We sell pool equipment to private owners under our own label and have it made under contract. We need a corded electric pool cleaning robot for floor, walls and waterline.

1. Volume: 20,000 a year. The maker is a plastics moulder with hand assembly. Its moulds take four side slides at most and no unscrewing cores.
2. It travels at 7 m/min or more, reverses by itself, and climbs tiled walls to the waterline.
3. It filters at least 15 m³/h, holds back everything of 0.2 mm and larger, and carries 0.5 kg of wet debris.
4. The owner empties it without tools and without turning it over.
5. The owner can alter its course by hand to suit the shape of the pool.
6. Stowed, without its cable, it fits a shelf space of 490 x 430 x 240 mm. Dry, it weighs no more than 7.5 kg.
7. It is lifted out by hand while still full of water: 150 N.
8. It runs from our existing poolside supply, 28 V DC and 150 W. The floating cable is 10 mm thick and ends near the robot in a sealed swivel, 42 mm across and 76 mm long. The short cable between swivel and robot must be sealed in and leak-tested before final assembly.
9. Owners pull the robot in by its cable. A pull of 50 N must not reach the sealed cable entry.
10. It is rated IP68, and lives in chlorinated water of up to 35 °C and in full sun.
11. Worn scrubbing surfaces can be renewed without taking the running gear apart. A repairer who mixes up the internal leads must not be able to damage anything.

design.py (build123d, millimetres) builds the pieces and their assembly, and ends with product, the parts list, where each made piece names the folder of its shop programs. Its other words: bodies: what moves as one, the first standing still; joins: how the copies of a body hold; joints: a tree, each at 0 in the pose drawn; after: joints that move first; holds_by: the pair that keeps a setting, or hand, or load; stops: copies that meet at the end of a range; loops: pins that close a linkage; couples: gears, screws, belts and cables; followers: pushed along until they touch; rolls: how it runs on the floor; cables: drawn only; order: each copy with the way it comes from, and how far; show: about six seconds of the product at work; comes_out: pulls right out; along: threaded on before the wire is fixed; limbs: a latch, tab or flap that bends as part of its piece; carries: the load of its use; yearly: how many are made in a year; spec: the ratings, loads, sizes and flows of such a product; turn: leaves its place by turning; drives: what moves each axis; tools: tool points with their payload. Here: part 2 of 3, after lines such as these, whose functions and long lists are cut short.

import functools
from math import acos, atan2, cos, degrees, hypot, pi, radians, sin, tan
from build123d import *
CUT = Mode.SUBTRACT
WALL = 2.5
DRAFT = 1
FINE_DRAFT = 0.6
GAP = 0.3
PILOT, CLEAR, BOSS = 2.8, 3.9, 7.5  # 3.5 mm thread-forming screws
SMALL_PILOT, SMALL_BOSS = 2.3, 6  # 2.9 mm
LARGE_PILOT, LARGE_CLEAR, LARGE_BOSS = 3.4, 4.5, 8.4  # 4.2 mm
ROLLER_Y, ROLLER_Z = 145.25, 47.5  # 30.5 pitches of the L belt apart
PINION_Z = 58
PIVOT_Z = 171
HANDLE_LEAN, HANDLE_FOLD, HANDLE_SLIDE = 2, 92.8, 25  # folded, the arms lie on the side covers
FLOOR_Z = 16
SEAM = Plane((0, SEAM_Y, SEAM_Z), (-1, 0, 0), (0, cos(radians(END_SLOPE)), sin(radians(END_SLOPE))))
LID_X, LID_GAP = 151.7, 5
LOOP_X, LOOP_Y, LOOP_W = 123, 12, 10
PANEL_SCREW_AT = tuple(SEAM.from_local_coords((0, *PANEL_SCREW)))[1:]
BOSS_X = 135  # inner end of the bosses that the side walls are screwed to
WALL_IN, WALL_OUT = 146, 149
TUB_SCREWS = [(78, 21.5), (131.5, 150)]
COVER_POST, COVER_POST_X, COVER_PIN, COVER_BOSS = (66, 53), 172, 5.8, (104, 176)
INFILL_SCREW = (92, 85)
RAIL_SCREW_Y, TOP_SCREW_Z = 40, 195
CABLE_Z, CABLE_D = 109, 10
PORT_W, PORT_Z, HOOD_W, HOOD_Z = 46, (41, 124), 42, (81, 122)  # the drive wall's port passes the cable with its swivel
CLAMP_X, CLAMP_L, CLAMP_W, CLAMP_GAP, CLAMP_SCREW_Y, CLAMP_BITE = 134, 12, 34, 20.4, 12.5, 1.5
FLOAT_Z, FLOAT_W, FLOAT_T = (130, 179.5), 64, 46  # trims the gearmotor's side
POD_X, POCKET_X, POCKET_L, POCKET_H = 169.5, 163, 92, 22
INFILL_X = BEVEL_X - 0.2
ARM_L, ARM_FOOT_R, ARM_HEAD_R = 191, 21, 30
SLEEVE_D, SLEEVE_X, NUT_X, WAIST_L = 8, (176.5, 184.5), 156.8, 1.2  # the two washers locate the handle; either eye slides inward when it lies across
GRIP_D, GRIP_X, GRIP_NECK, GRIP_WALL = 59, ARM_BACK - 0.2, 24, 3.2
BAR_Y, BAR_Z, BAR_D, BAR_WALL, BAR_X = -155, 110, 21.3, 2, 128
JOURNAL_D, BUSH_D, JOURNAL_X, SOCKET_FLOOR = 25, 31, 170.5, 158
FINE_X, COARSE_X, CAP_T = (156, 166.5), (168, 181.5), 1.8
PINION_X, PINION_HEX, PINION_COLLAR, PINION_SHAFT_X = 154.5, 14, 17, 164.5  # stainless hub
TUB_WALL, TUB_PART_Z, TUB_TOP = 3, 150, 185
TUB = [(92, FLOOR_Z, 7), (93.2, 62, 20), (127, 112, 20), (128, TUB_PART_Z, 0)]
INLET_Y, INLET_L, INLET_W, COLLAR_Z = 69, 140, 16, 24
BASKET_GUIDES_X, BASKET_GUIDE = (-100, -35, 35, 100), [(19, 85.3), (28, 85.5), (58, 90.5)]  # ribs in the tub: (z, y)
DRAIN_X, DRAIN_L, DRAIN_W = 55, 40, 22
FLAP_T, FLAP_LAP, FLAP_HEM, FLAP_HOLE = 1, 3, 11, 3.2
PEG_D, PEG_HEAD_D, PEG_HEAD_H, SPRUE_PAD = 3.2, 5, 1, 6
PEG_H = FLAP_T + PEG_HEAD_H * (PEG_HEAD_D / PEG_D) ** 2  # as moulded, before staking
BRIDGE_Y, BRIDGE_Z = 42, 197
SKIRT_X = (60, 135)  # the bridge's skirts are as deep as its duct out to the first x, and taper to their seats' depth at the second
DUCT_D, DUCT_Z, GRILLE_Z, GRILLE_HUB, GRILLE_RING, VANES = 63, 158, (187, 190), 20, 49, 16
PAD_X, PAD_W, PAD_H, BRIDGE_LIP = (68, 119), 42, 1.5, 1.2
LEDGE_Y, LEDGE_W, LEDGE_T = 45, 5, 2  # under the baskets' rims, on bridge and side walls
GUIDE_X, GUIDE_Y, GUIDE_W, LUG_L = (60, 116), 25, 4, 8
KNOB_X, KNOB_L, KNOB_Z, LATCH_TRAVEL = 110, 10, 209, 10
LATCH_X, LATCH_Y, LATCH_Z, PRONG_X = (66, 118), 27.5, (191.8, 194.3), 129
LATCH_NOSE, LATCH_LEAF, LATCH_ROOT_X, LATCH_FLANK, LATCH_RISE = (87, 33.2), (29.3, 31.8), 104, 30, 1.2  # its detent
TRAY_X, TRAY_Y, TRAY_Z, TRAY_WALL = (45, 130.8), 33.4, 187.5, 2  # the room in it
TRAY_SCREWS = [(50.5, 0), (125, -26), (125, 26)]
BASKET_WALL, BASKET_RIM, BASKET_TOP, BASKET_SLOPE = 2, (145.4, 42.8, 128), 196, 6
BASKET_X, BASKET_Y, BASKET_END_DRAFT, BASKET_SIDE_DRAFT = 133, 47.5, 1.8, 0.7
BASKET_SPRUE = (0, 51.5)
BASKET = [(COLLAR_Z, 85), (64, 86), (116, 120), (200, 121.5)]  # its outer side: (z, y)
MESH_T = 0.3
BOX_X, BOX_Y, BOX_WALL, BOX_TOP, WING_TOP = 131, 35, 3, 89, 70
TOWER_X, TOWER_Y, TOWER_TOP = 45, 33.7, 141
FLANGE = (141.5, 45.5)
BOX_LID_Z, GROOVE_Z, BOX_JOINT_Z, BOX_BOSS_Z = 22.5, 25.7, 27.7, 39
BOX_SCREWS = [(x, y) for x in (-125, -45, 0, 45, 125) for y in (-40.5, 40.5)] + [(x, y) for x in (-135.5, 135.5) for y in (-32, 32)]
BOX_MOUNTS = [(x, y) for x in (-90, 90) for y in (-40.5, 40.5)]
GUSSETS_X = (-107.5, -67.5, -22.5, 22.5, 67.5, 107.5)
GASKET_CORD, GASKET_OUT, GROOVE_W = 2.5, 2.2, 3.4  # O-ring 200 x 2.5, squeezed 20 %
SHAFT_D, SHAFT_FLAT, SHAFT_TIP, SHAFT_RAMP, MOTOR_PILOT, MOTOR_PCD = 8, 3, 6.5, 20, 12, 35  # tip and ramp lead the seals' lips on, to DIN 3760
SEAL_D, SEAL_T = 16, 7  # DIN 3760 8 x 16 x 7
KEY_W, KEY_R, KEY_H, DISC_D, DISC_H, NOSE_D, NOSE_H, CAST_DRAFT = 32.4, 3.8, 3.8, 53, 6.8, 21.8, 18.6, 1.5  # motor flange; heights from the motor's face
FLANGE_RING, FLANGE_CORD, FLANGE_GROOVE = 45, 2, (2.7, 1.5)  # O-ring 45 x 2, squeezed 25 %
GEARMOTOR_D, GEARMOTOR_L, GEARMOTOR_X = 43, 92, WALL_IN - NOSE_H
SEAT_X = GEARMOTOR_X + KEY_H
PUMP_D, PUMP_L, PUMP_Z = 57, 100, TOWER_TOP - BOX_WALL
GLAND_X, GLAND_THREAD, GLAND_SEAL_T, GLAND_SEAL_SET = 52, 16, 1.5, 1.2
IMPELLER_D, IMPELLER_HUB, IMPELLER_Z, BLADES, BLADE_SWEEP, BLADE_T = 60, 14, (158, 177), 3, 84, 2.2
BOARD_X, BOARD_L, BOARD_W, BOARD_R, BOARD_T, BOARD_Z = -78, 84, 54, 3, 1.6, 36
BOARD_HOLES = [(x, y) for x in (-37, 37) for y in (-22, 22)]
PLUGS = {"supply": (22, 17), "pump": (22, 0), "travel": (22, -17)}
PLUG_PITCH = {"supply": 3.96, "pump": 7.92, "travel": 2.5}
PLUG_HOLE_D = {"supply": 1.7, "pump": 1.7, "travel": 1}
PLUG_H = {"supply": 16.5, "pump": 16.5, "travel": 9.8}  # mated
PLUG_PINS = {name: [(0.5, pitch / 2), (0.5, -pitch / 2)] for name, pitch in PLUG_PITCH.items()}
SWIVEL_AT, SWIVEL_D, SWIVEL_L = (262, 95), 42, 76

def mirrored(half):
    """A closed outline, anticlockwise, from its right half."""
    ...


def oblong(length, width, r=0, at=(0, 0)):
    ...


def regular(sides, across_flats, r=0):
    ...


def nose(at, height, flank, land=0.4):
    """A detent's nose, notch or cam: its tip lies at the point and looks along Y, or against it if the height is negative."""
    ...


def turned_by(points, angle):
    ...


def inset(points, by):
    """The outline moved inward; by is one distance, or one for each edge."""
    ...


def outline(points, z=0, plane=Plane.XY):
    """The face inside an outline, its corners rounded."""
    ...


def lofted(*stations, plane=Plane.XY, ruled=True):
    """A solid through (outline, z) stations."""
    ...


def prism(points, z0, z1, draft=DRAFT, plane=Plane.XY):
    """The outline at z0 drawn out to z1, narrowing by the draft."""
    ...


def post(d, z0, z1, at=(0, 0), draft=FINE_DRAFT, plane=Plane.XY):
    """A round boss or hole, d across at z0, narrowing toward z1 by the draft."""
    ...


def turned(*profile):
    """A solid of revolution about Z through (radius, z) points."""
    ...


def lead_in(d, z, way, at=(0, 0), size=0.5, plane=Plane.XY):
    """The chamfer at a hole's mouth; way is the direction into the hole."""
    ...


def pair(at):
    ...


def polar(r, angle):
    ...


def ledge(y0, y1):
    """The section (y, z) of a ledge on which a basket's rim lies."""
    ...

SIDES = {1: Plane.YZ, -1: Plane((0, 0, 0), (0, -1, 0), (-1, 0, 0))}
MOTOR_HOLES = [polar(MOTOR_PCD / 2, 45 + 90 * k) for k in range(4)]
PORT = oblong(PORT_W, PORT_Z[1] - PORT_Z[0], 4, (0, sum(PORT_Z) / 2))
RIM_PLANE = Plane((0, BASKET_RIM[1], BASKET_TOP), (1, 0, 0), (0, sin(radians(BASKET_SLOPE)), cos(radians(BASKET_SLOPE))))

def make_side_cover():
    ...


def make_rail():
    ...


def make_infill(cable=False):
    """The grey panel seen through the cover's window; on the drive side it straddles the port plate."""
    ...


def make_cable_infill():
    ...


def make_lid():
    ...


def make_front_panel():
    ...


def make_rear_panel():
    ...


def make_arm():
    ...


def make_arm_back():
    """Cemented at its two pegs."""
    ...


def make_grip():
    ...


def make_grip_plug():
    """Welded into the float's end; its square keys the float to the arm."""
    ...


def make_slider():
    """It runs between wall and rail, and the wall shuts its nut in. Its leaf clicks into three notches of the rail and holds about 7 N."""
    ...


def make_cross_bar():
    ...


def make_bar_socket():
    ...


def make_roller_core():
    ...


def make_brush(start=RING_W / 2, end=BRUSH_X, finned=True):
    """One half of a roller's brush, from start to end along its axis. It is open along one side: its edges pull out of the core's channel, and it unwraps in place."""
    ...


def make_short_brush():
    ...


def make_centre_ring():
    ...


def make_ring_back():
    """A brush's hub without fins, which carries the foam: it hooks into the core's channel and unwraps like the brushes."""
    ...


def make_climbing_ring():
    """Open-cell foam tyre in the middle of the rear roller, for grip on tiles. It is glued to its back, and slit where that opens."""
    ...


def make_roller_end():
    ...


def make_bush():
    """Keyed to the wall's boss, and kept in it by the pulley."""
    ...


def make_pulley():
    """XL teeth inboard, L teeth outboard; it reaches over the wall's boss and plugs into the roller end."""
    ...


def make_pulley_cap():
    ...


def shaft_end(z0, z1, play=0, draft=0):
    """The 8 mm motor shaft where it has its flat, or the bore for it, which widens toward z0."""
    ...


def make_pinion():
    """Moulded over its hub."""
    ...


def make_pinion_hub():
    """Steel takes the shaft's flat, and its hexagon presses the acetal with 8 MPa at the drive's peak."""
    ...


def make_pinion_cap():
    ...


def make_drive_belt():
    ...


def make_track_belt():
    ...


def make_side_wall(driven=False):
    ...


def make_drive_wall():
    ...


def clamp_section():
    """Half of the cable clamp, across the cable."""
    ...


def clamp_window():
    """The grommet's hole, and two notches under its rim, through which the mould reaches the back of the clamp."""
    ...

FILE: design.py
def make_port_plate():
    """It sits on the gearmotor's flange and in the drive wall's port, and so sets the belt's centres. Its hub is the pinion's outer bearing,
    and its clamp leads a pull on the cable into the wall."""
    shaft, hood, socket = (0, PINION_Z), oblong(HOOD_W, HOOD_Z[1] - HOOD_Z[0], 3, (0, sum(HOOD_Z) / 2)), WALL_IN - 5
    tip = NOSE_D - 2 * (NOSE_H - DISC_H) * tan(radians(CAST_DRAFT))
    upright = Plane((0, CABLE_Z, CLAMP_X), (1, 0, 0), (0, 1, 0))
    with BuildPart() as plate:
        add(prism(inset(PORT, -WALL), WALL_IN, WALL_IN - 2.2))
        add(prism(inset(PORT, WALL), WALL_IN - 2.2, WALL_IN), mode=CUT)
        add(lofted((inset(PORT, 0.05), WALL_IN), (inset(PORT, 0.1), WALL_OUT - 1), (inset(PORT, 0.8), WALL_OUT)))
        add(prism(hood, WALL_OUT, INFILL_X))
        add(prism(inset(hood, 2), WALL_IN, INFILL_X - 2), mode=CUT)
        # socket and bearing
        add(post(tip + 5, WALL_IN, socket, shaft))
        add(post(tip + 0.2, WALL_IN, socket, shaft, -CAST_DRAFT), mode=CUT)
        add(lead_in(tip + 0.4, socket, 1, shaft), mode=CUT)
        add(post(SHAFT_D + 6, WALL_OUT, PINION_X - 0.5, shaft))
        add(post(SHAFT_D + 0.2, WALL_IN, PINION_X, shaft, 0), mode=CUT)
        # upper half of the cable clamp, on two arms
        add(prism(oblong(CLAMP_W, WALL, at=(0, CABLE_Z + WALL / 2)), CLAMP_X + CLAMP_L / 2, INFILL_X - 2, -FINE_DRAFT))
        add(clamp_window(), mode=CUT)
        extrude(Pos(0, CABLE_Z, CLAMP_X) * clamp_section(), CLAMP_L / 2, both=True)
        add([post(CLEAR, 0, WALL, at, 0, upright) for at in pair((CLAMP_SCREW_Y, 0))], mode=CUT)
    return plate.part


def make_cable_saddle():
    """Its X lies along the cable, into whose jacket its two ribs bite."""
    with BuildPart() as saddle:
        extrude(Plane.YZ * clamp_section(), CLAMP_L / 2, both=True)
        add([prism(oblong(2, CABLE_D - 2, at=at), CABLE_D / 2 + 0.5, CABLE_D / 2 - CLAMP_BITE, 10) for at in pair((CLAMP_L / 4, 0))])
        add(prism(oblong(CLAMP_L, CLAMP_W, 2), 0, CABLE_D), mode=Mode.INTERSECT)
        for y in (-CLAMP_SCREW_Y, CLAMP_SCREW_Y):
            add(post(BOSS, WALL, 11.5, (0, y)))
            add(post(PILOT, 0, 11.5, (0, y)), mode=CUT)
    return saddle.part


def tub_section(depth=0):
    """The tub from the side, or the room in it; above the parting its ends lean inward."""
    lean = (TUB_TOP + 1 - TUB_PART_Z) * tan(radians(FINE_DRAFT))
    half = inset(mirrored([*TUB, (TUB[-1][0] + 1, TUB_TOP + 1, 0)]), [depth] * 4 + [0] + [depth] * 5)[:4]
    return mirrored([*half, (half[-1][0] + (lean if depth else -lean), TUB_TOP + bool(depth), 0)])


INLETS = [(0, -INLET_Y), (0, INLET_Y)]
DRAIN_PEGS = [(x, 1 - (DRAIN_W + FLAP_HEM) / 2) for x in (-15, 0, 15)]
INLET_PEGS = [(x, -(INLET_W + FLAP_HEM) / 2 - 0.5) for x in (-60, -20, 20, 60)]


def flap_peg(at, z, way, staked):
    """A flap's peg: moulded plain, then hot-staked to a head over the flap."""
    if not staked:
        return post(PEG_D, z, z + way * PEG_H, at, 0)
    neck = z + way * FLAP_T
    return post(PEG_D, z, neck, at, 0) + post(PEG_HEAD_D, neck, neck + way * PEG_HEAD_H, at, 0)


def make_tub(staked=True):
    floor = FLOOR_Z + TUB_WALL
    with BuildPart() as tub:
        add(prism(tub_section(), -WALL_IN, WALL_IN, 0, Plane.YZ))
        add(prism(tub_section(TUB_WALL), -WALL_IN, WALL_IN, 0, Plane.YZ), mode=CUT)
        for turn in (0, 180):
            split(bisect_by=Plane(Rot(0, 0, turn) * RIM_PLANE.offset(-WALL).location), keep=Keep.BOTTOM)
            for x in BASKET_GUIDES_X:
                rows = [(oblong(2.4 - 0.02 * (z - floor), TUB[0][0] - 0.5 - y, at=(x, (TUB[0][0] - 0.5 + y) / 2)), z) for z, y in BASKET_GUIDE]
                add(Rot(0, 0, turn) * lofted(*rows))
        for at in INLETS:
            collar = oblong(INLET_L + 4.4, INLET_W + 4.4, 5, at)
            add(lofted((collar, floor), (inset(collar, 0.1), COLLAR_Z - 1), (inset(collar, 1.1), COLLAR_Z)))
            add(prism(oblong(INLET_L + 0.3, INLET_W + 0.3, 3, at), FLOOR_Z, COLLAR_Z), mode=CUT)
        add([prism(oblong(2 * BOSS_X - 10, 1.8, at=(0, y)), floor, floor + 1.5) for y in (-30, 30)])
        # drain openings under the motor unit, with pegs for their flaps
        for x in (-DRAIN_X, DRAIN_X):
            add([prism(oblong(DRAIN_L / 2 - 1.5, DRAIN_W, 2, (x + way * (DRAIN_L / 4 + 0.75), 0)), FLOOR_Z, floor, 0) for way in (1, -1)], mode=CUT)
            add([flap_peg((x + u, v), FLOOR_Z, -1, staked) for u, v in DRAIN_PEGS])
        add(post(SPRUE_PAD, FLOOR_Z, FLOOR_Z - PEG_H))
        # seats of the motor unit
        add([post(12.6, floor, BOX_LID_Z, at) for at in BOX_MOUNTS])
        add([post(8.2, FLOOR_Z, BOX_LID_Z - 3, at) for at in BOX_MOUNTS], mode=CUT)
        add([post(CLEAR, BOX_LID_Z - 3, BOX_LID_Z, at, 0) for at in BOX_MOUNTS], mode=CUT)
        # bosses for the side walls
        for way in (1, -1):
            for y, z in pair(TUB_SCREWS[0]):
                foot = [(y + 3.5, floor - 1, 0), (y + 3.3, z + 3.3, 3), (y - 3.3, z + 3.3, 3), (y - 3.5, floor - 1, 0)]
                add(prism(foot, way * BOSS_X, way * WALL_IN, 0, Plane.YZ))
            add([post(BOSS + 0.5, way * BOSS_X, way * WALL_IN, at, 0, Plane.YZ) for at in pair(TUB_SCREWS[1])])
            add([post(PILOT, way * WALL_IN, way * BOSS_X, at, FINE_DRAFT, Plane.YZ) for p in TUB_SCREWS for at in pair(p)], mode=CUT)
    return tub.part


def flap_outline(length, width):
    return oblong(length + 2 * FLAP_LAP, width + FLAP_LAP + FLAP_HEM, 3, (0, (FLAP_LAP - FLAP_HEM) / 2))


def make_flap(length, width, pegs):
    """A flap valve over an opening, held by pegs along one edge."""
    with BuildPart() as flap:
        with BuildSketch():
            add(outline(flap_outline(length, width)))
            with Locations(*pegs):
                Circle(FLAP_HOLE / 2, mode=CUT)
        extrude(amount=FLAP_T)
    return flap.part


def make_inlet_flap():
    return make_flap(INLET_L, INLET_W, INLET_PEGS)


def make_drain_flap():
    return make_flap(DRAIN_L, DRAIN_W, DRAIN_PEGS)


def make_trim_float():
    with BuildPart() as block:
        Box(FLOAT_T, FLOAT_W - 0.5, FLOAT_Z[1] - FLOAT_Z[0] - 0.5)
    return block.part


# ---- Bridge and latches


def vane():
    """One curved blade of the outlet grille."""
    spots = [(GRILLE_HUB / 2 - 1, 0), (21, 9), (DUCT_D / 2 + 1, 30)]
    side = lambda way: [Vector(*polar(r, a + way * degrees(0.85 / r)), GRILLE_Z[0]) for r, a in spots]
    a, b = side(1), side(-1)
    rim = Wire([Edge.make_three_point_arc(*a), Edge.make_line(a[2], b[2]), Edge.make_three_point_arc(*b[::-1]), Edge.make_line(b[0], a[0])])
    return Solid.extrude(Face(rim), (0, 0, GRILLE_Z[1] - GRILLE_Z[0]))


def make_bridge():
    """Its two deep skirts carry the pump's suction from wall to wall, and keep the grille off the impeller when the baskets are clogged."""
    under, skirt = BRIDGE_Z - WALL, FLOAT_Z[1] + 2.1
    belly = mirrored([(SKIRT_X[0], DUCT_Z, 40), (SKIRT_X[1], skirt, 0), (WALL_IN, skirt, 0), (WALL_IN, BRIDGE_Z, 0)])
    with BuildPart() as bridge:
        add(prism(oblong(2 * WALL_IN, 2 * BRIDGE_Y), under, BRIDGE_Z, 0))
        for turn in (0, 180):
            add(Rot(0, 0, turn) * prism(oblong(2 * WALL_IN - 0.4, 2.2, at=(0, BRIDGE_Y - 1.1)), under, DUCT_Z, FINE_DRAFT) & prism(belly, -LEDGE_Y, LEDGE_Y, 0, Plane.XZ))
            add(Rot(0, 0, turn) * prism(oblong(2 * WALL_IN, 1.5, at=(0, BRIDGE_Y - 0.75)), BRIDGE_Z, BRIDGE_Z + BRIDGE_LIP, 0))
            add(Rot(0, 0, turn) * prism(ledge(BRIDGE_Y - 1, LEDGE_Y), 0.2 - WALL_IN, WALL_IN - 0.2, 0, Plane.YZ))
        add(post(DUCT_D + 2 * WALL + 0.6, under, DUCT_Z))
        waist = sum(GRILLE_Z) / 2
        add(turned((0, DUCT_Z), (DUCT_D / 2 + 0.3, DUCT_Z), (DUCT_D / 2, waist), (DUCT_D / 2 + 0.2, BRIDGE_Z - 1), (DUCT_D / 2 + 1.2, BRIDGE_Z), (0, BRIDGE_Z)), mode=CUT)
        ring = post(GRILLE_RING + 1.4, *GRILLE_Z, draft=0) - post(GRILLE_RING - 1.4, *GRILLE_Z, draft=0)
        add([post(GRILLE_HUB, *GRILLE_Z, draft=0), ring, *(Rot(0, 0, 360 * k / VANES) * vane() for k in range(VANES))])
        for way in (1, -1):
            pad = oblong(PAD_X[1] - PAD_X[0], PAD_W, 1, (way * sum(PAD_X) / 2, 0))
            add(prism(pad, BRIDGE_Z, BRIDGE_Z + PAD_H))
            add(prism(inset(pad, 2), under, under + PAD_H), mode=CUT)
            windows = [
                oblong(LATCH_TRAVEL + KNOB_L + 2, 15, 1, (way * (KNOB_X - LATCH_TRAVEL / 2), 0)),
                oblong(11, 2 * LOOP_Y + LOOP_W + 6, 1, (way * (LOOP_X + 2), 0)),
                *(oblong(GUIDE_X[1] - GUIDE_X[0], GUIDE_W, 0, (way * sum(GUIDE_X) / 2, y)) for y in (-GUIDE_Y, GUIDE_Y)),
            ]
            add([prism(w, under, BRIDGE_Z + PAD_H, 0) for w in windows], mode=CUT)
            add([post(SMALL_BOSS, under, TRAY_Z, (way * x, y)) for x, y in TRAY_SCREWS])
            add([post(SMALL_PILOT, TRAY_Z, BRIDGE_Z - 1.2, (way * x, y)) for x, y in TRAY_SCREWS], mode=CUT)
            add(post(BOSS, way * (BOSS_X - 2), way * WALL_IN, (0, TOP_SCREW_Z), 0, Plane.YZ))
            add(post(PILOT, way * WALL_IN, way * (BOSS_X - 0.5), (0, TOP_SCREW_Z), FINE_DRAFT, Plane.YZ), mode=CUT)
    return bridge.part


def make_latch():
    """Slides in its tray under the bridge; its two prongs enter the loops of both lids. Its leaf clicks over the tray's cam at about 5 N."""
    (bottom, top), (tail, head), (low, high), tip = LATCH_Z, LATCH_X, LATCH_LEAF, LATCH_NOSE[0] - 3
    leaf = [(LATCH_ROOT_X + 6, LATCH_Y, 0), (LATCH_ROOT_X + 6, high, 1), (tip, high, 0), (tip, low, 0), (LATCH_ROOT_X, low, 0.6), (LATCH_ROOT_X, LATCH_Y, 0.6)]
    with BuildPart() as latch:
        with BuildSketch(Plane.XY.offset(bottom)):
            add(outline([(head, -LATCH_Y, 2), (head, LATCH_Y, 2), *leaf, (tail, LATCH_Y, 2), (tail, -LATCH_Y, 2)]))
            add(outline(nose(LATCH_NOSE, LATCH_NOSE[1] - high, LATCH_FLANK)))
        extrude(amount=top - bottom)
        for way in (1, -1):
            prong = [(head - 1, bottom, 0), (PRONG_X - 2.5, bottom, 0), (PRONG_X, bottom + 1.3, 0), (PRONG_X, top, 0), (head - 1, top, 0)]
            add(prism(prong, way * (LOOP_Y - 2), way * (LOOP_Y + 2), 0, Plane.XZ))
            lugs = (GUIDE_X[0] + LATCH_TRAVEL + LUG_L / 2, GUIDE_X[1] - LUG_L / 2)
            add([prism(oblong(LUG_L, GUIDE_W - GAP, 0, (x, way * GUIDE_Y)), top, BRIDGE_Z, 0) for x in lugs])
        add(prism(oblong(KNOB_L, LID_GAP - 1, 1.2, (KNOB_X, 0)), top, KNOB_Z, FINE_DRAFT))
        fillet(latch.edges().group_by(Axis.Z)[-1], 0.8)
        add([post(1.6, -LID_GAP, LID_GAP, (KNOB_X + x, KNOB_Z), 0, Plane.XZ) for x in (-2.6, 0, 2.6)], mode=CUT)
    return latch.part


def make_latch_tray():
    """It carries the latch from end to end, and shuts the bridge's windows off from the pump's suction."""
    room = oblong(TRAY_X[1] - TRAY_X[0], 2 * TRAY_Y, 2, (sum(TRAY_X) / 2, 0))
    under, foot = BRIDGE_Z - WALL, TRAY_Z - TRAY_WALL
    land = LATCH_TRAVEL - 0.4 - 2 * LATCH_RISE / tan(radians(LATCH_FLANK))
    cam = nose((LATCH_NOSE[0] - LATCH_TRAVEL / 2, LATCH_NOSE[1] - LATCH_RISE), -LATCH_RISE - 0.8, LATCH_FLANK, land)
    with BuildPart() as tray:
        add(prism(inset(room, -TRAY_WALL), under, foot))
        add(prism(room, under, TRAY_Z, FINE_DRAFT), mode=CUT)
        add(prism(inset(cam, -0.06), TRAY_Z, under, FINE_DRAFT))
        add([prism(oblong(LATCH_X[1] - LATCH_X[0] + LATCH_TRAVEL, 1.6, at=((sum(LATCH_X) - LATCH_TRAVEL) / 2, y)), TRAY_Z, LATCH_Z[0]) for y in (3 - GUIDE_Y, GUIDE_Y - 3)])
        for at in TRAY_SCREWS:
            add(post(SMALL_BOSS + 2.8, TRAY_Z, TRAY_Z + 1.5, at))
            add(post(SMALL_BOSS, TRAY_Z, TRAY_Z + 1.5, at, -10), mode=CUT)
        drain = (LOOP_X, 0)
        add([post(3.2, foot, TRAY_Z, at, 0) for at in (*TRAY_SCREWS, drain)], mode=CUT)
    return tray.part


# ---- Baskets


def basket_rows(depth=0):
    """(z, half length, y from, y to) of the basket's outside, or of the room in it."""
    rows = [(z + depth * (k == 0), y - depth * (1, 1.1, 1.1, 1)[k]) for k, (z, y) in enumerate(BASKET)]
    flare = lambda z, draft: (z - COLLAR_Z) * tan(radians(draft)) - depth
    return [(z, BASKET_X + flare(z, BASKET_END_DRAFT), BASKET_Y - flare(z, BASKET_SIDE_DRAFT), y) for z, y in rows]


def basket_body(depth=0):
    return lofted(*((oblong(2 * x, y1 - y0, 5 - depth, (0, (y0 + y1) / 2)), z) for z, x, y0, y1 in basket_rows(depth)))


def basket_face(a, b, i, depth=BASKET_WALL):
    """The plane of an inner face from row a to row b: i is 1 for an end, 2 for the side at the bridge, 3 for the outer side."""
    p, q = ((Vector(r[1], 0, r[0]) if i == 1 else Vector(0, r[i], r[0])) for r in (basket_rows(depth)[k] for k in (a, b)))
    across = {1: Vector(0, -1, 0), 2: Vector(-1, 0, 0), 3: Vector(1, 0, 0)}[i]
    return Plane(p, across, across.cross(q - p))


END_WINDOWS = [
    [(-110, 96, 3), (-56, 96, 3), (-56, 156, 3), (-110, 150, 3)],
    [(-77, 10, 3), (-56, 10, 3), (-56, 88, 3), (-106, 88, 3), (-77, 44, 3)],
]
INNER_WINDOWS = [oblong(55, 70, 3, (x, z)) for x in (-93, -31, 31, 93) for z in (46, 123)]
UPPER_WINDOWS = [oblong(118, 52, 3, (x, 33)) for x in (-63, 63)]
CORNER_WINDOW, CORNER_X = oblong(46, 46, 3, (0, 31)), 99
END_MESH = [(-80.5, 5, 2), (-52.5, 5, 2), (-52.5, 160, 2), (-114, 154, 2), (-113, 91, 2), (-80.5, 42, 2)]


def basket_windows():
    """The windows' prisms, by the way they look out."""
    def through(shape, plane, way):
        return Solid.extrude(outline(shape, plane=plane).translate(Vector(way) * -1.5), Vector(way) * 90)

    ends = [through(w, basket_face(0, 3, 1), (1, 0, 0)) for w in END_WINDOWS]
    corners = [Pos(x, 0, 0) * through(CORNER_WINDOW, basket_face(1, 2, 3), (0, 1, 0)) for x in (-CORNER_X, CORNER_X)]
    return {
        "+X": ends,
        "-X": [w.mirror(Plane.YZ) for w in ends],
        "-Y": [through(w, basket_face(0, 3, 2), (0, -1, 0)) for w in INNER_WINDOWS],
        "+Y": [through(w, basket_face(2, 3, 3), (0, 1, 0)) for w in UPPER_WINDOWS] + corners,
    }


INNER_MESH, UPPER_MESH, CORNER_MESH = oblong(249, 155, 2, (0, 84.5)), oblong(252, 60, 2, (0, 33)), oblong(54, 54, 2, (0, 31))
SUNK = Pos(0, 0, -MESH_T)  # the panels lie on the mould's core, flush with the basket's inside
END_FACE = basket_face(0, 3, 1).location
MESH_PLACES = {
    "Inner": [basket_face(0, 3, 2).location * SUNK],
    "Upper": [basket_face(2, 3, 3).location * SUNK],
    "Corner": [Pos(x, 0, 0) * basket_face(1, 2, 3).location * SUNK for x in (-CORNER_X, CORNER_X)],
    "End": [END_FACE * SUNK, Pos(-2 * END_FACE.position.X, 0, 0) * END_FACE * Rot(2 * BASKET_END_DRAFT, 0, 0)],
}


def basket_meshes():
    shapes = {"Inner": INNER_MESH, "Upper": UPPER_MESH, "Corner": CORNER_MESH, "End": END_MESH}
    return [place * prism(shapes[kind], 0, MESH_T, 0) for kind, places in MESH_PLACES.items() for place in places]

def make_basket(staked=True):
    """The frame is moulded over its six mesh panels. Its rim lies on ledges all round, and its socket leads it onto the inlet from 3 mm aside."""
    floor, inlet = COLLAR_Z + BASKET_WALL, (0, INLET_Y)
    half, y0, y1 = BASKET_RIM
    with BuildPart() as basket:
        add(basket_body())
        split(bisect_by=RIM_PLANE, keep=Keep.BOTTOM)
        add(prism(oblong(2 * half, y1 - y0, 3, (0, (y1 - y0) / 2)), -WALL, 0, 0, RIM_PLANE))
        add(basket_body(BASKET_WALL), mode=CUT)
        add([w for ws in basket_windows().values() for w in ws], mode=CUT)
        add(basket_meshes(), mode=CUT)
        socket = oblong(INLET_L + 5.2, INLET_W + 5.2, 5.4, inlet)
        add(prism(inset(socket, -2.6), COLLAR_Z, COLLAR_Z - 3, 0))
        add(lofted((inset(socket, -2), COLLAR_Z - 3), (inset(socket, -0.1), COLLAR_Z - 0.8), (socket, COLLAR_Z)), mode=CUT)
        add(prism(oblong(INLET_L, INLET_W, 3, inlet), COLLAR_Z, floor, 0), mode=CUT)
        add(post(SPRUE_PAD, COLLAR_Z, COLLAR_Z - 3, BASKET_SPRUE))
        add([flap_peg((x, INLET_Y + y), floor, 1, staked) for x, y in INLET_PEGS])
    return basket.part


def make_mesh(shape):
    with BuildPart() as mesh:
        extrude(outline(shape), MESH_T, dir=(0, 0, 1))
    return mesh.part


def make_inner_mesh():
    return make_mesh(INNER_MESH)


def make_upper_mesh():
    return make_mesh(UPPER_MESH)


def make_corner_mesh():
    return make_mesh(CORNER_MESH)


def make_end_mesh():
    return make_mesh(END_MESH)


# ---- Motor unit

BOX_MOUTH = oblong(2 * (BOX_X - BOX_WALL), 2 * (BOX_Y - BOX_WALL), 7)
GASKET = inset(BOX_MOUTH, -GASKET_OUT)


def box_body(depth=0):
    """Low over the board, higher over the gearmotor, and a tower round the pump motor: it holds little air."""
    x, width, r = BOX_X - depth, 2 * (BOX_Y - depth), 10 - depth
    low = prism(oblong(2 * x, width, r), BOX_JOINT_Z, WING_TOP - depth, FINE_DRAFT)
    high = prism(oblong(x, width, r, (x / 2, 0)), BOX_JOINT_Z, BOX_TOP - depth, FINE_DRAFT)
    return low + high + prism(oblong(2 * (TOWER_X - depth), 2 * (TOWER_Y - depth), r), WING_TOP - BOX_WALL - 1, TOWER_TOP - depth, FINE_DRAFT)


def flange_key(play=0):
    """The motor flange's square, or the box's window for it, from the motor's face outward."""
    return prism(oblong(KEY_W + 2 * play, KEY_W + 2 * play, KEY_R + play), KEY_H, -play * 5, CAST_DRAFT)


MOTOR_PLACES = [Plane.YZ.location * Pos(0, PINION_Z, GEARMOTOR_X), Pos(0, 0, PUMP_Z)]
SEAT_W = DISC_D + 1


def make_motor_flange():
    """A motor bolts to it metal to metal, with heat paste, through a window of the box. It carries the two shaft seals, and
    passes the pump's 28 W to the water at about 12 K."""
    mean, (wide, deep) = (FLANGE_RING + FLANGE_CORD) / 2, FLANGE_GROOVE
    with BuildPart() as flange:
        add([flange_key(), post(DISC_D, KEY_H, DISC_H, draft=CAST_DRAFT), post(NOSE_D, DISC_H, NOSE_H, draft=CAST_DRAFT)])
        fillet(flange.edges().filter_by(GeomType.CIRCLE).filter_by_position(Axis.Z, DISC_H, DISC_H).sort_by(SortBy.RADIUS)[0], 1)
        add(turned((mean - wide / 2 - 0.05, KEY_H), (mean + wide / 2 + 0.05, KEY_H), (mean + wide / 2 - 0.05, KEY_H + deep), (mean - wide / 2 + 0.05, KEY_H + deep)), mode=CUT)
        add([post(MOTOR_PILOT + 0.05, 0, KEY_H, draft=0), post(SEAL_D, KEY_H, NOSE_H, draft=0), lead_in(SEAL_D, NOSE_H, -1)], mode=CUT)
        add([post(4.7, 0, DISC_H, at, CAST_DRAFT) for at in MOTOR_HOLES], mode=CUT)
    return flange.part


def make_motor_box():
    """Open below. The pump motor hangs in its tower; the gearmotor's shaft and the cable leave toward the drive side."""
    flange, cable = BOX_JOINT_Z + BOX_WALL, (0, CABLE_Z)
    seat_top = PINION_Z + SEAT_W / 2
    with BuildPart() as box:
        add(box_body())
        add(prism(oblong(2 * FLANGE[0], 2 * FLANGE[1], 12), BOX_JOINT_Z, flange, 0))
        for way in (1, -1):
            root = BOX_Y - 1.5
            add([lofted((oblong(2, 11, at=(x, way * (root + 5.5))), flange), (oblong(1.5, 1.5, at=(x, way * (root + 0.75))), flange + 20)) for x in GUSSETS_X])
        add([prism(oblong(1.8, 4.6, at=(x, y - 4.5 * y / abs(y))), flange, BOX_BOSS_Z - 1) for x, y in BOX_SCREWS + BOX_MOUNTS if abs(x) < BOX_X - 10])
        add(box_body(BOX_WALL), mode=CUT)
        add([post(BOSS, flange, BOX_BOSS_Z, at) for at in BOX_SCREWS + BOX_MOUNTS])
        add([post(PILOT, BOX_JOINT_Z, BOX_BOSS_Z, at) for at in BOX_SCREWS + BOX_MOUNTS], mode=CUT)
        # seats and windows of the motor flanges; the gearmotor's face lies on three ribs
        add(post(SEAT_W, TOWER_TOP, PUMP_Z + KEY_H))
        add(prism(oblong(SEAT_W, seat_top - flange + 1, at=(0, (seat_top + flange - 1) / 2)), BOX_X - 1.5, SEAT_X, 0, Plane.YZ))
        add([prism(oblong(2, 4, at=(GEARMOTOR_X + 1, y)), PINION_Z - reach, BOX_TOP - 2, 0) for y, reach in ((-19, 10), (0, GEARMOTOR_D / 2), (19, 10))])
        add([place * flange_key(0.15) for place in MOTOR_PLACES], mode=CUT)
        # ramps that give the slides under seat and boss their draft
        for x0, x1, z, half in ((TOWER_X - 2, BOX_X - 1, BOX_TOP, 12.5), (BOX_X - 1, FLANGE[0], flange, SEAT_W / 2 + 0.6)):
            add(prism([(x0, z - 1, 0), (x1, z - 1, 0), (x1, z, 0), (x0, z + (x1 - x0) * tan(radians(DRAFT)), 0)], -half, half, 0, Plane.XZ))
        # boss of the cable gland, tapped M16 x 1.5
        add(post(22.5, TOWER_X - 1.8, GLAND_X, cable, plane=Plane.YZ))
        add(post(GLAND_THREAD, TOWER_X - 5, GLAND_X, cable, 0, Plane.YZ), mode=CUT)
    return box.part


def make_box_lid():
    with BuildPart() as lid:
        add(prism(oblong(2 * FLANGE[0], 2 * FLANGE[1], 12), BOX_LID_Z, GROOVE_Z, 0))
        # the groove's walls and the pads round the screws bear on the box, and so set the O-ring's squeeze
        add(prism(inset(GASKET, -GROOVE_W / 2 - 2), GROOVE_Z, BOX_JOINT_Z, 0))
        add([post(LARGE_BOSS, GROOVE_Z, BOX_JOINT_Z, at) for at in BOX_SCREWS + BOX_MOUNTS])
        add(prism(inset(GASKET, -GROOVE_W / 2), BOX_JOINT_Z, GROOVE_Z, 0), mode=CUT)
        add(prism(inset(GASKET, GROOVE_W / 2), GROOVE_Z, BOX_JOINT_Z, 0))
        add([prism(oblong(2, 2 * BOX_Y - 16, at=at), BOX_LID_Z, BOX_LID_Z - 3) for at in pair((BOX_X + 3, 0))])
        # lip that enters the box
        lip = inset(BOX_MOUTH, GAP)
        add(lofted((lip, GROOVE_Z), (inset(lip, 0.1), BOX_JOINT_Z + 3), (inset(lip, 0.8), BOX_JOINT_Z + 4)))
        add(prism(inset(lip, 2), BOX_JOINT_Z + 4, GROOVE_Z), mode=CUT)
        add([prism(oblong(1.8, 2 * (BOX_Y - BOX_WALL) - 3, at=(x, 0)), GROOVE_Z, GROOVE_Z + 3) for x in (-80, -20, 20, 55, 90)])
        for x, y in BOARD_HOLES:
            add(post(SMALL_BOSS, GROOVE_Z, BOARD_Z, (BOARD_X + x, y)))
            add(post(SMALL_PILOT, BOARD_Z, GROOVE_Z + 1, (BOARD_X + x, y)), mode=CUT)
        add([post(CLEAR, BOX_LID_Z, BOX_JOINT_Z, at) for at in BOX_SCREWS + BOX_MOUNTS], mode=CUT)
    return lid.part


def blade(below=BLADE_T / 2, above=BLADE_T / 2, reach=IMPELLER_D / 2):
    """A right-hand screw surface of even pitch, given thickness: turning clockwise from above, it lifts the water."""
    low, rise = IMPELLER_Z[0] + 2, IMPELLER_Z[1] - IMPELLER_Z[0] - 4
    section = lambda z: Wire.make_polygon([(r, 0, h) for r, h in ((6, z - below), (reach, z - below), (reach, z + above), (6, z + above))])
    return Solid.make_loft([section(low + rise * k / 6).rotate(Axis.Z, BLADE_SWEEP * k / 6) for k in range(7)])


def make_impeller():
    with BuildPart() as impeller:
        add(post(IMPELLER_HUB, *IMPELLER_Z))
        root = blade() + (blade(30, 0) & post(IMPELLER_HUB + 0.7, *reversed(IMPELLER_Z)))  # under a blade the hub is drafted downward
        add([Rot(0, 0, 360 * k / BLADES) * root for k in range(BLADES)])
        add(shaft_end(IMPELLER_Z[0], IMPELLER_Z[1] - 3, 0.01, FINE_DRAFT), mode=CUT)
        add(post(LARGE_CLEAR, IMPELLER_Z[1] - 3, IMPELLER_Z[1], draft=0), mode=CUT)
    return impeller.part


def make_board():
    with BuildPart() as board:
        with BuildSketch():
            RectangleRounded(BOARD_L, BOARD_W, BOARD_R)
            with Locations(*BOARD_HOLES):
                Circle(1.6, mode=CUT)
            for name, at in PLUGS.items():
                with Locations(at), Locations(*PLUG_PINS[name]):
                    Circle(PLUG_HOLE_D[name] / 2, mode=CUT)
        extrude(amount=BOARD_T)
    return board.part


# ---- Bought parts; motors have their origin in the mounting face


def make_motor(d, length, neck):
    with BuildPart() as motor:
        add(turned((0, -length), (d / 2 - 2, -length), (d / 2, 2 - length), (d / 2, 12 - length), (d / 2 - 0.5, 12 - length), (d / 2 - 0.5, -neck), (d / 2, -neck), (d / 2, 0), (0, 0)))
        add(post(MOTOR_PILOT, 0, 2.5, draft=0))
        add(post(SHAFT_D + 0.06, -20, 2.5, draft=0), mode=CUT)
        add([post(4, 0, -9, at, 0) for at in MOTOR_HOLES], mode=CUT)
    return motor.part


def make_motor_shaft(flat, end):
    rise, taper = SHAFT_D / 2 - SHAFT_FLAT + 1, (SHAFT_D - SHAFT_TIP) / 2 / tan(radians(SHAFT_RAMP))
    cut = [(SHAFT_FLAT, end, 0), (SHAFT_FLAT, flat, 0), (SHAFT_FLAT + rise, flat - rise / tan(radians(SHAFT_RAMP)), 0), (SHAFT_FLAT + rise, end, 0)]
    with BuildPart() as shaft:
        add(turned((0, -20), (SHAFT_D / 2, -20), (SHAFT_D / 2, end - taper), (SHAFT_TIP / 2, end), (0, end)))
        add(prism(cut, -SHAFT_D, SHAFT_D, 0, Plane.XZ), mode=CUT)
        add(post(4, end, end - 12, draft=0), mode=CUT)
    return shaft.part


def make_gasket():
    """The O-ring as it lies in the box lid's groove."""
    path = outline(GASKET).outer_wire()
    with BuildPart() as gasket:
        with BuildSketch(Plane(path @ 0, z_dir=path % 0)):
            Circle(GASKET_CORD / 2)
        sweep(path=path)
    return gasket.part


def make_flange_ring():
    with BuildPart() as ring:
        Torus((FLANGE_RING + FLANGE_CORD) / 2, FLANGE_CORD / 2)
    return ring.part


def make_ring(bore, outside, thick):
    with BuildPart() as ring:
        add(turned((bore / 2, 0), (outside / 2, 0), (outside / 2, thick), (bore / 2, thick)))
    return ring.part


def make_shaft_seal():
    with BuildPart() as seal:
        add(turned((3.85, 0), (8.1, 0), (8.1, SEAL_T), (7, SEAL_T), (7, 2), (5.2, 2), (5.2, SEAL_T - 1), (3.85, SEAL_T - 1), (3.85, 4.5), (4.4, 3), (3.85, 1.5)))
    return seal.part


def make_screw(d, length, head, high, tip=0.0, key=0.0):
    """Pan or button head; tip is the length of a thread-forming point, key the hexagon socket."""
    point = [(0.1 * d, -length), (d / 2, tip - length)] if tip else [(0.39 * d, -length), (d / 2, 0.12 * d - length)]
    with BuildPart() as screw:
        add(turned((0, -length), *point, (d / 2, 0), (head / 2, 0), (head / 2, high), (0, high)))
        fillet(screw.edges().group_by(Axis.Z)[-1], high * (0.8 if key else 0.5))
        recess = [regular(6, key)] if key else [oblong(d, 0.22 * d), oblong(0.22 * d, d)]
        add([prism(shape, high, 0.4 * high, 0) for shape in recess], mode=CUT)
    return screw.part


def make_tapping_screw(d, length):
    return make_screw(d, length, 1.9 * d, 0.83 * d, 0.8 * d)


def make_lock_nut():
    with BuildPart() as nut:
        add(prism(turned_by(regular(6, 8), 30), 0, 4.7, 0))
        add(post(7.5, 4.7, 6.2, draft=20))
        add(post(5, 0, 6.2, draft=0), mode=CUT)
    return nut.part


def make_gland():
    with BuildPart() as gland:
        add(turned((0, -8), (8, -8), (8, 3.5), (7.6, 3.5), (7.6, 5.5), (10.6, 5.5), (10.6, 19), (10, 20), (7.6, 25), (0, 25)))
        add(prism(regular(6, 19), 0, 3.5, 0))
        add(post(CABLE_D, -8, 25, draft=0), mode=CUT)
    return gland.part


def make_grommet():
    bore, neck, rim = CABLE_D / 2, CABLE_D / 2 + 2.5, CABLE_D / 2 + 6
    with BuildPart() as grommet:
        add(turned((bore, -4), (rim - 1, -4), (rim - 1, -2), (neck, -2), (neck, 0), (rim, 0), (rim - 1, 2), (bore, 2)))
    return grommet.part


def make_swivel():
    r = SWIVEL_D / 2
    with BuildPart() as swivel:
        Cylinder(r, SWIVEL_L, align=(Align.CENTER, Align.CENTER, Align.MIN))
        fillet(swivel.edges().filter_by(GeomType.CIRCLE), r - CABLE_D / 2 - 2)
        add([turned((r - 1, z), (r + 1, z), (r + 1, z + 1.5), (r - 1, z + 1.5)) for z in (22, SWIVEL_L - 23.5)], mode=CUT)
        add([post(CABLE_D, 0, 8, draft=0), post(CABLE_D, SWIVEL_L, SWIVEL_L - 8, draft=0)], mode=CUT)
    return swivel.part


def make_plug(name="supply"):
    """Housing and header of a JST VH connector, as one piece."""
    with BuildPart() as plug:
        add(prism(oblong(8.5, PLUG_PITCH[name] + 3.9), 0, PLUG_H[name], 0))
        add(prism(oblong(2, 4, at=(-5.2, 0)), 4, 15, 0))
    return plug.part


def make_pump_plug():
    return make_plug("pump")


def make_travel_plug():
    """Housing and shrouded header of a JST XH connector, as one piece."""
    with BuildPart() as plug:
        add(prism(oblong(5.75, PLUG_PITCH["travel"] + 4.9), 0, PLUG_H["travel"], 0))
    return plug.part


# ---- Assembly


def head_at(plane, at, z, way=1):
    """The place of a screw whose head bears at z and looks along way."""
    return plane.location * Pos(*at, z) * Rot(0 if way > 0 else 180, 0, 0)


def on_sides(points, z, way=1):
    return [head_at(side, at, z, way) for side in SIDES.values() for at in points]


def names(piece, *numbers):
    return [f"{piece}-{k}" for k in numbers]


def every(piece, count, first=1):
    return names(piece, *range(first, first + count))


SIDE_PLACES = [side.location for side in SIDES.values()]  # drive side first
END_PLACES = [Rot(0, 0, 180), Rot(0, 0, 0)]  # front (-y) first
HANDLE = Pos(0, 0, PIVOT_Z) * Rot(HANDLE_LEAN, 0, 0)
GRIP_PLACE = HANDLE * Pos(0, 0, ARM_L)
BUSH_PLACES = [Pos(0, way * ROLLER_Y, ROLLER_Z) * side for way in (-1, 1) for side in SIDE_PLACES]
ROLLER_PLACES = [place * Rot(0, 0, 180 * (k % 2)) for k, place in enumerate(BUSH_PLACES)]  # all keys and one groove of each pulley look along +y
GEARMOTOR_PLACE, PUMP_PLACE = MOTOR_PLACES
LATCH_PLACES = [Rot(0, 0, 0), Rot(0, 0, 180)]  # drive side first
SADDLE_PLACE = Pos(CLAMP_X, 0, CABLE_Z)
BOARD_PLACE = Pos(BOARD_X, 0, BOARD_Z)
BOARD_TOP = BOARD_Z + BOARD_T
DRIVE_SHAFT, PUMP_SHAFT = PINION_SHAFT_X - GEARMOTOR_X, IMPELLER_Z[1] - 3 - PUMP_Z

if __name__ == "__main__":
    side_cover, rail, slider, arm, arm_back, grip_plug = make_side_cover(), make_rail(), make_slider(), make_arm(), make_arm_back(), make_grip_plug()
    lid, latch, latch_tray, basket, bar_socket = make_lid(), make_latch(), make_latch_tray(), make_basket(), make_bar_socket()
    inner_mesh, upper_mesh, corner_mesh, end_mesh = make_inner_mesh(), make_upper_mesh(), make_corner_mesh(), make_end_mesh()
    inlet_flap, drain_flap, track_belt, shaft_seal = make_inlet_flap(), make_drain_flap(), make_track_belt(), make_shaft_seal()
    roller_core, brush, short_brush, roller_end = make_roller_core(), make_brush(), make_short_brush(), make_roller_end()
    bush, pulley, pulley_cap = make_bush(), make_pulley(), make_pulley_cap()
    case_screw, long_screw, short_screw = (make_tapping_screw(3.5, length) for length in (13, 16, 9.5))
    small_screw, hub_screw = make_tapping_screw(2.9, 9.5), make_tapping_screw(4.2, 16)
    shaft_screw, motor_screw = (make_screw(4, length, 8, 3.1) for length in (10, 12))
    pivot_bolt, pivot_washer, lock_nut = make_screw(5, 35, 9.5, 2.75, key=3), make_ring(5.3, 12, 1), make_lock_nut()
    motor_flange, flange_ring = make_motor_flange(), make_flange_ring()

    assembly = Compound(children=[
        make_tub(),  # Tub-1
        SIDE_PLACES[0] * make_drive_wall(),  # Drive wall-1
        SIDE_PLACES[1] * make_side_wall(),  # Side wall-1
        SIDE_PLACES[0] * make_cable_infill(),  # Cable infill-1
        SIDE_PLACES[1] * make_infill(),  # Infill-1
        *[side * side_cover for side in SIDE_PLACES],  # Side cover
        *[side * rail for side in SIDE_PLACES],  # Rail
        END_PLACES[0] * SEAM.location * make_front_panel(),  # Front panel-1
        END_PLACES[1] * SEAM.location * make_rear_panel(),  # Rear panel-1
        *[end * lid for end in END_PLACES],  # Lid
        make_bridge(),  # Bridge-1
        *[place * latch for place in LATCH_PLACES],  # Latch
        *[place * latch_tray for place in LATCH_PLACES],  # Latch tray
        *[place * head_at(Plane.XY, at, TRAY_Z - TRAY_WALL, -1) * small_screw for place in LATCH_PLACES for at in TRAY_SCREWS],  # Latch screw
        Pos(WALL_IN - FLOAT_T / 2, 0, sum(FLOAT_Z) / 2) * make_trim_float(),  # Trim float-1
        *[Pos(x, 0, FLOOR_Z - FLAP_T) * drain_flap for x in (-DRAIN_X, DRAIN_X)],  # Drain flap
        *[Pos(0, BAR_Y, BAR_Z) * side * bar_socket for side in SIDE_PLACES],  # Bar socket
        Pos(0, BAR_Y, BAR_Z) * SIDE_PLACES[0] * make_cross_bar(),  # Cross bar-1
        *[end * basket for end in END_PLACES],  # Basket
        *[end * place * inner_mesh for end in END_PLACES for place in MESH_PLACES["Inner"]],  # Inner mesh
        *[end * place * upper_mesh for end in END_PLACES for place in MESH_PLACES["Upper"]],  # Upper mesh
        *[end * place * corner_mesh for end in END_PLACES for place in MESH_PLACES["Corner"]],  # Corner mesh
        *[end * place * end_mesh for end in END_PLACES for place in MESH_PLACES["End"]],  # End mesh
        *[end * Pos(0, INLET_Y, COLLAR_Z + BASKET_WALL) * inlet_flap for end in END_PLACES],  # Inlet flap
        *[place * roller_core for place in ROLLER_PLACES[::2]],  # Roller core
        *[place * brush for place in ROLLER_PLACES[:2]],  # Brush
        *[place * short_brush for place in ROLLER_PLACES[2:]],  # Short brush
        ROLLER_PLACES[0] * make_centre_ring(),  # Centre ring-1
        ROLLER_PLACES[2] * make_ring_back(),  # Ring back-1
        ROLLER_PLACES[2] * make_climbing_ring(),  # Climbing ring-1
        *[place * roller_end for place in ROLLER_PLACES],  # Roller end
        *[place * bush for place in BUSH_PLACES],  # Bush
        *[place * pulley for place in ROLLER_PLACES],  # Pulley
        *[place * pulley_cap for place in ROLLER_PLACES],  # Pulley cap
        *[place * Pos(0, 0, SOCKET_FLOOR + WALL + 2) * hub_screw for place in ROLLER_PLACES],  # Pulley screw
        *[side * track_belt for side in SIDE_PLACES],  # Track belt
        SIDE_PLACES[0] * make_drive_belt(),  # Drive belt-1
        head_at(Plane.YZ, (0, PINION_Z), 0) * make_pinion(),  # Pinion-1
        head_at(Plane.YZ, (0, PINION_Z), 0) * make_pinion_hub(),  # Pinion hub-1
        head_at(Plane.YZ, (0, PINION_Z), 0) * make_pinion_cap(),  # Pinion cap-1
        head_at(Plane.YZ, (0, PINION_Z), COARSE_X[0]) * shaft_screw,  # Shaft screw-1
        Pos(0, 0, IMPELLER_Z[1]) * shaft_screw,  # Shaft screw-2
        make_impeller(),  # Impeller-1
        make_motor_box(),  # Motor box-1
        make_box_lid(),  # Box lid-1
        Pos(0, 0, (GROOVE_Z + BOX_JOINT_Z) / 2) * make_gasket(),  # Gasket-1
        GEARMOTOR_PLACE * make_motor(GEARMOTOR_D, GEARMOTOR_L, 36),  # Gearmotor-1
        GEARMOTOR_PLACE * make_motor_shaft(PINION_X - GEARMOTOR_X, DRIVE_SHAFT),  # Gearmotor shaft-1
        PUMP_PLACE * make_motor(PUMP_D, PUMP_L, 12),  # Pump motor-1
        PUMP_PLACE * make_motor_shaft(IMPELLER_Z[0] - PUMP_Z, PUMP_SHAFT),  # Pump shaft-1
        *[place * motor_flange for place in MOTOR_PLACES],  # Motor flange
        *[place * Pos(0, 0, KEY_H + FLANGE_GROOVE[1] / 2) * flange_ring for place in MOTOR_PLACES],  # Flange ring
        *[place * Pos(0, 0, KEY_H + k * SEAL_T) * shaft_seal for place in MOTOR_PLACES for k in (0, 1)],  # Shaft seal
        *[place * Pos(*at, DISC_H) * motor_screw for place in MOTOR_PLACES for at in MOTOR_HOLES],  # Motor screw
        SIDE_PLACES[0] * make_port_plate(),  # Port plate-1
        SADDLE_PLACE * Rot(180, 0, 0) * make_cable_saddle(),  # Cable saddle-1
        *[SADDLE_PLACE * Pos(0, y, WALL) * case_screw for y in (-CLAMP_SCREW_Y, CLAMP_SCREW_Y)],  # Saddle screw
        BOARD_PLACE * make_board(),  # Control board-1
        *[BOARD_PLACE * Pos(*at, BOARD_T) * small_screw for at in BOARD_HOLES],  # Board screw
        BOARD_PLACE * Pos(*PLUGS["supply"], BOARD_T) * make_plug(),  # Lead plug-1
        BOARD_PLACE * Pos(*PLUGS["pump"], BOARD_T) * make_pump_plug(),  # Pump plug-1
        BOARD_PLACE * Pos(*PLUGS["travel"], BOARD_T) * make_travel_plug(),  # Travel plug-1
        head_at(Plane.YZ, (0, CABLE_Z), GLAND_X - (GLAND_SEAL_T - GLAND_SEAL_SET) / 2) * make_ring(GLAND_THREAD, 19, GLAND_SEAL_T),  # Gland seal-1
        head_at(Plane.YZ, (0, CABLE_Z), GLAND_X + GLAND_SEAL_SET) * make_gland(),  # Cable gland-1
        head_at(Plane.YZ, (0, CABLE_Z), INFILL_X) * make_grommet(),  # Grommet-1
        Pos(*SWIVEL_AT, SWIVEL_D / 2) * Rot(-90, 0, 0) * make_swivel(),  # Swivel-1
        *[head_at(Plane.XY, at, BOX_LID_Z, -1) * case_screw for at in BOX_SCREWS],  # Box screw
        *[head_at(Plane.XY, at, BOX_LID_Z - 3, -1) * long_screw for at in BOX_MOUNTS],  # Mount screw
        *[place * case_screw for place in on_sides([at for p in (*TUB_SCREWS, PANEL_SCREW_AT) for at in pair(p)], WALL_OUT)],  # Wall screw
        *[Pos(0, BAR_Y, BAR_Z) * place * case_screw for place in on_sides([(0, 0)], WALL_OUT)],  # Bar screw
        *[place * short_screw for place in on_sides(pair(INFILL_SCREW), INFILL_X)],  # Infill screw
        *[place * case_screw for place in on_sides(pair((RAIL_SCREW_Y, PIVOT_Z)), POCKET_X)],  # Rail screw
        *[place * long_screw for place in on_sides([(0, TOP_SCREW_Z)], WALL_OUT + WALL)],  # Top screw
        *[place * case_screw for place in on_sides(pair(COVER_BOSS), WALL_IN, -1)],  # Cover screw
        *[Pos(0, 0, PIVOT_Z) * side * slider for side in SIDE_PLACES],  # Slider
        *[place * lock_nut for place in on_sides([(0, PIVOT_Z)], NUT_X, -1)],  # Pivot nut
        *[place * pivot_washer for place in on_sides([(0, PIVOT_Z)], SLEEVE_X[1])],  # Pivot washer
        *[place * pivot_bolt for place in on_sides([(0, PIVOT_Z)], SLEEVE_X[1] + 1)],  # Pivot bolt
        *[HANDLE * side * arm for side in SIDE_PLACES],  # Arm
        *[HANDLE * side * arm_back for side in SIDE_PLACES],  # Arm back
        GRIP_PLACE * make_grip(),  # Grip-1
        *[GRIP_PLACE * place * grip_plug for place in on_sides([(0, 0)], GRIP_X)],  # Grip plug
        *[GRIP_PLACE * place * hub_screw for place in on_sides([(0, 0)], GRIP_X + 2 * WALL)],  # Grip screw
    ])

DARK, WHITE, CREAM, BLACK = "#3d3e3d plastic", "#e6e7e9 plastic", "#e9e6dc plastic", "#262728 plastic"
POM = "acetal (POM)"
MADE = {
    "Tub": ("ABS", "#37393b plastic"), "Drive wall": ("ABS", BLACK), "Side wall": ("ABS", BLACK),
    "Cable infill": ("ASA", "#5c5d5f plastic"), "Infill": ("ASA", "#5c5d5f plastic"), "Side cover": ("ASA", DARK), "Rail": ("ASA", DARK),
    "Front panel": ("ASA", WHITE), "Rear panel": ("ASA", WHITE), "Lid": ("ASA", WHITE), "Bridge": ("ASA", "#1450c8 plastic"), "Latch": (POM, DARK),
    "Latch tray": ("ASA", "#5c5d5f plastic"), "Port plate": (POM, BLACK), "Cable saddle": (POM, BLACK),
    "Trim float": ("foam", "white foam"), "Drain flap": ("rubber EPDM", "black rubber"), "Inlet flap": ("silicone", "white rubber"),
    "Bar socket": ("ASA", DARK), "Cross bar": ("PVC", WHITE), "Basket": ("ABS", "#f0f0ec plastic"),
    **{f"{place} mesh": ("fabric", "#b4b8be fabric") for place in ("Inner", "Upper", "Corner", "End")},  # 180 micron polyester
    "Roller core": ("PVC", "grey plastic"), "Brush": ("rubber EPDM", "#48494b rubber"), "Short brush": ("rubber EPDM", "#48494b rubber"),
    "Centre ring": (POM, WHITE), "Ring back": ("rubber EPDM", "#48494b rubber"), "Climbing ring": ("foam", "#dcdde0 foam"), "Roller end": ("ABS", WHITE), "Bush": (POM, CREAM),
    "Pulley": (POM, WHITE), "Pulley cap": (POM, WHITE), "Pinion": (POM, WHITE), "Pinion cap": (POM, WHITE), "Pinion hub": ("stainless steel 316", "stainless steel"),
    "Impeller": ("PP-GF30", CREAM), "Motor box": ("PC-ABS", BLACK), "Box lid": ("PC-ABS", BLACK), "Motor flange": ("aluminium A380", "grey paint"),
    "Control board": ("FR4", "green"), "Slider": (POM, DARK), "Arm": ("ASA", DARK), "Arm back": ("ASA", DARK),
    "Grip": ("HDPE", "#d4d6d9 plastic"), "Grip plug": ("HDPE", "#d4d6d9 plastic"),
}
STAINLESS = {
    "TAPPING 3.5x13": ("Box screw", "Wall screw", "Bar screw", "Rail screw", "Cover screw", "Saddle screw"), "TAPPING 3.5x16": ("Mount screw", "Top screw"),
    "TAPPING 3.5x9.5": ("Infill screw",), "TAPPING 2.9x9.5": ("Latch screw", "Board screw"), "TAPPING 4.2x16": ("Pulley screw", "Grip screw"),
    "ISO7380 M5x35": ("Pivot bolt",), "ISO7040 M5": ("Pivot nut",), "flat washer 5.3 x 12 x 1": ("Pivot washer",),
}
GEARMOTOR = "DC gear motor 43 mm, brushed, 24 V 15 W, 61:1, 57 rpm, 1.5 N m, with thermal cut-out, face 4 x M4 on 35, hard-chromed stainless shaft 8 x 37 with flat"
PUMP_MOTOR = "DC motor 57 mm, brushed, 24 V 100 W, 2800 rpm, 0.25 N m, with thermal cut-out, face 4 x M4 on 35, hard-chromed stainless shaft 8 x 36 with flat"


def tapped(d, pitch, start, end, male=False):
    return {"male": male, "d": d, "pitch": pitch, "from": start, "to": end}


def patch_screw(length):
    return {"finish": "stainless steel", "material": "stainless steel 316", "grams": 2, "threads": [tapped(4, 0.7, [0, 0, 0], [0, 0, -length], True)]}


FACE_THREADS = [tapped(4, 0.7, [*at, 0], [*at, -9]) for at in MOTOR_HOLES]
PIECES = {name: {"folder": name.lower().replace(" ", "_"), "material": material, "finish": finish} for name, (material, finish) in MADE.items()}
PIECES["Basket"]["set"] = PIECES["Tub"]["set"] = True
PIECES["Motor box"]["threads"] = [tapped(GLAND_THREAD, 1.5, [GLAND_X, 0, CABLE_Z], [TOWER_X - BOX_WALL, 0, CABLE_Z])]
PIECES |= {name: {"bought": size, "material": "stainless steel 316", "finish": "stainless steel"} for size, group in STAINLESS.items() for name in group}

PIECES |= {
    "Gearmotor": {"bought": GEARMOTOR, "finish": "zinc steel", "grams": 500, "threads": FACE_THREADS},
    "Gearmotor shaft": {"bought": GEARMOTOR, "finish": "stainless steel", "material": "stainless steel 316", "grams": 25, "threads": [tapped(4, 0.7, [0, 0, DRIVE_SHAFT], [0, 0, DRIVE_SHAFT - 12])]},
    "Pump motor": {"bought": PUMP_MOTOR, "finish": "black paint", "grams": 1050, "threads": FACE_THREADS},
    "Pump shaft": {"bought": PUMP_MOTOR, "finish": "stainless steel", "material": "stainless steel 316", "grams": 25, "threads": [tapped(4, 0.7, [0, 0, PUMP_SHAFT], [0, 0, PUMP_SHAFT - 12])]},
    "Motor screw": {"bought": "self-sealing pan head screw M4 x 12, O-ring under the head, locking patch", **patch_screw(12)},
    "Shaft screw": {"bought": "pan head screw M4 x 10, locking patch", **patch_screw(10)},
    "Shaft seal": {"bought": "twin-lip shaft seal DIN 3760 8 x 16 x 7, stainless spring", "finish": "black rubber", "material": "rubber NBR", "grams": 2},  # two a shaft, with grease between
    "Flange ring": {"bought": f"ORING {FLANGE_RING}x{FLANGE_CORD}", "finish": "black rubber", "material": "rubber NBR"},
    "Gasket": {"bought": "O-ring 200 x 2.5, 60 Shore A", "finish": "black rubber", "material": "rubber NBR", "grams": 4},
    "Gland seal": {"bought": "sealing washer for M16 gland, 16 x 19 x 1.5", "finish": "black rubber", "material": "rubber NBR", "grams": 0.2},
    "Drive belt": {"bought": "timing belt 162 XL 037", "finish": "black rubber", "material": "rubber CR", "grams": 9},
    "Track belt": {"bought": "polyurethane timing belt 293 L 050", "finish": "#2e2c28 rubber", "material": "TPU", "grams": 28},
    "Lead plug": {"bought": "connector JST VH 2-pole 10 A", "finish": "white plastic", "material": "PA6", "grams": 2},
    "Pump plug": {"bought": "connector JST VH 3-pole 10 A, middle pin omitted (B2P3-VH, VHR-3N)", "finish": "white plastic", "material": "PA6", "grams": 2},
    "Travel plug": {"bought": "connector JST XH 2-pole 3 A (B2B-XH-A, XHP-2)", "finish": "white plastic", "material": "PA6", "grams": 0.5},
    "Cable gland": {"bought": "GLAND M16"},
    "Grommet": {"bought": "cable grommet 10 x 15 x 2", "finish": "black rubber", "material": "rubber EPDM", "grams": 2},
    "Swivel": {"bought": "floating cable swivel with plug, 2-pole 30 V 8 A IP68", "finish": "#b4b7bd plastic", "material": "PP", "grams": 70},
}


def put(copies, way, travel):
    return {"put": [copies] if isinstance(copies, str) else copies, "from": way, "travel": travel}


def group(name, first, *steps):
    return {"group": name, "steps": [{"put": [first] if isinstance(first, str) else first}, *steps]}


UP, DOWN, OUT = [0, 0, 1], [0, 0, -1], {1: [1, 0, 0], 2: [-1, 0, 0]}
INWARD = {1: OUT[2], 2: OUT[1]}
WALLS, INFILLS = {1: "Drive wall-1", 2: "Side wall-1"}, {1: "Cable infill-1", 2: "Infill-1"}
PANELS = {1: "Front panel-1", 2: "Rear panel-1"}
BOARD_PLUGS = ["Lead plug-1", "Pump plug-1", "Travel plug-1"]
BRUSHES, RINGS = {1: every("Brush", 2), 2: every("Short brush", 2)}, {1: ["Centre ring-1"], 2: ["Ring back-1", "Climbing ring-1"]}


def roller_copies(k):
    return [f"Roller core-{k}", *RINGS[k], *BRUSHES[k], *(c for piece in ("Roller end", "Pulley", "Pulley cap", "Pulley screw") for c in every(piece, 2, 2 * k - 1))]


def meshes(k):
    return [f"Inner mesh-{k}", f"Upper mesh-{k}", *every("Corner mesh", 2, 2 * k - 1), *every("End mesh", 2, 2 * k - 1)]


def roller_steps(k):
    ends = [put(copy, OUT[side], 150) for side in (1, 2) for copy in (BRUSHES[k][side - 1], f"Roller end-{2 * k - 2 + side}")]
    return group(f"roller {k}", f"Roller core-{k}", put("@climbing ring" if k == 2 else RINGS[k], OUT[1], 170), *ends)


def flange_steps(k, way):
    seals = [put(seal, way, 20) for seal in every("Shaft seal", 2, 2 * k - 1)]
    return group(f"flange {k}", f"Motor flange-{k}", *seals, put(f"Flange ring-{k}", [-v for v in way], 10))
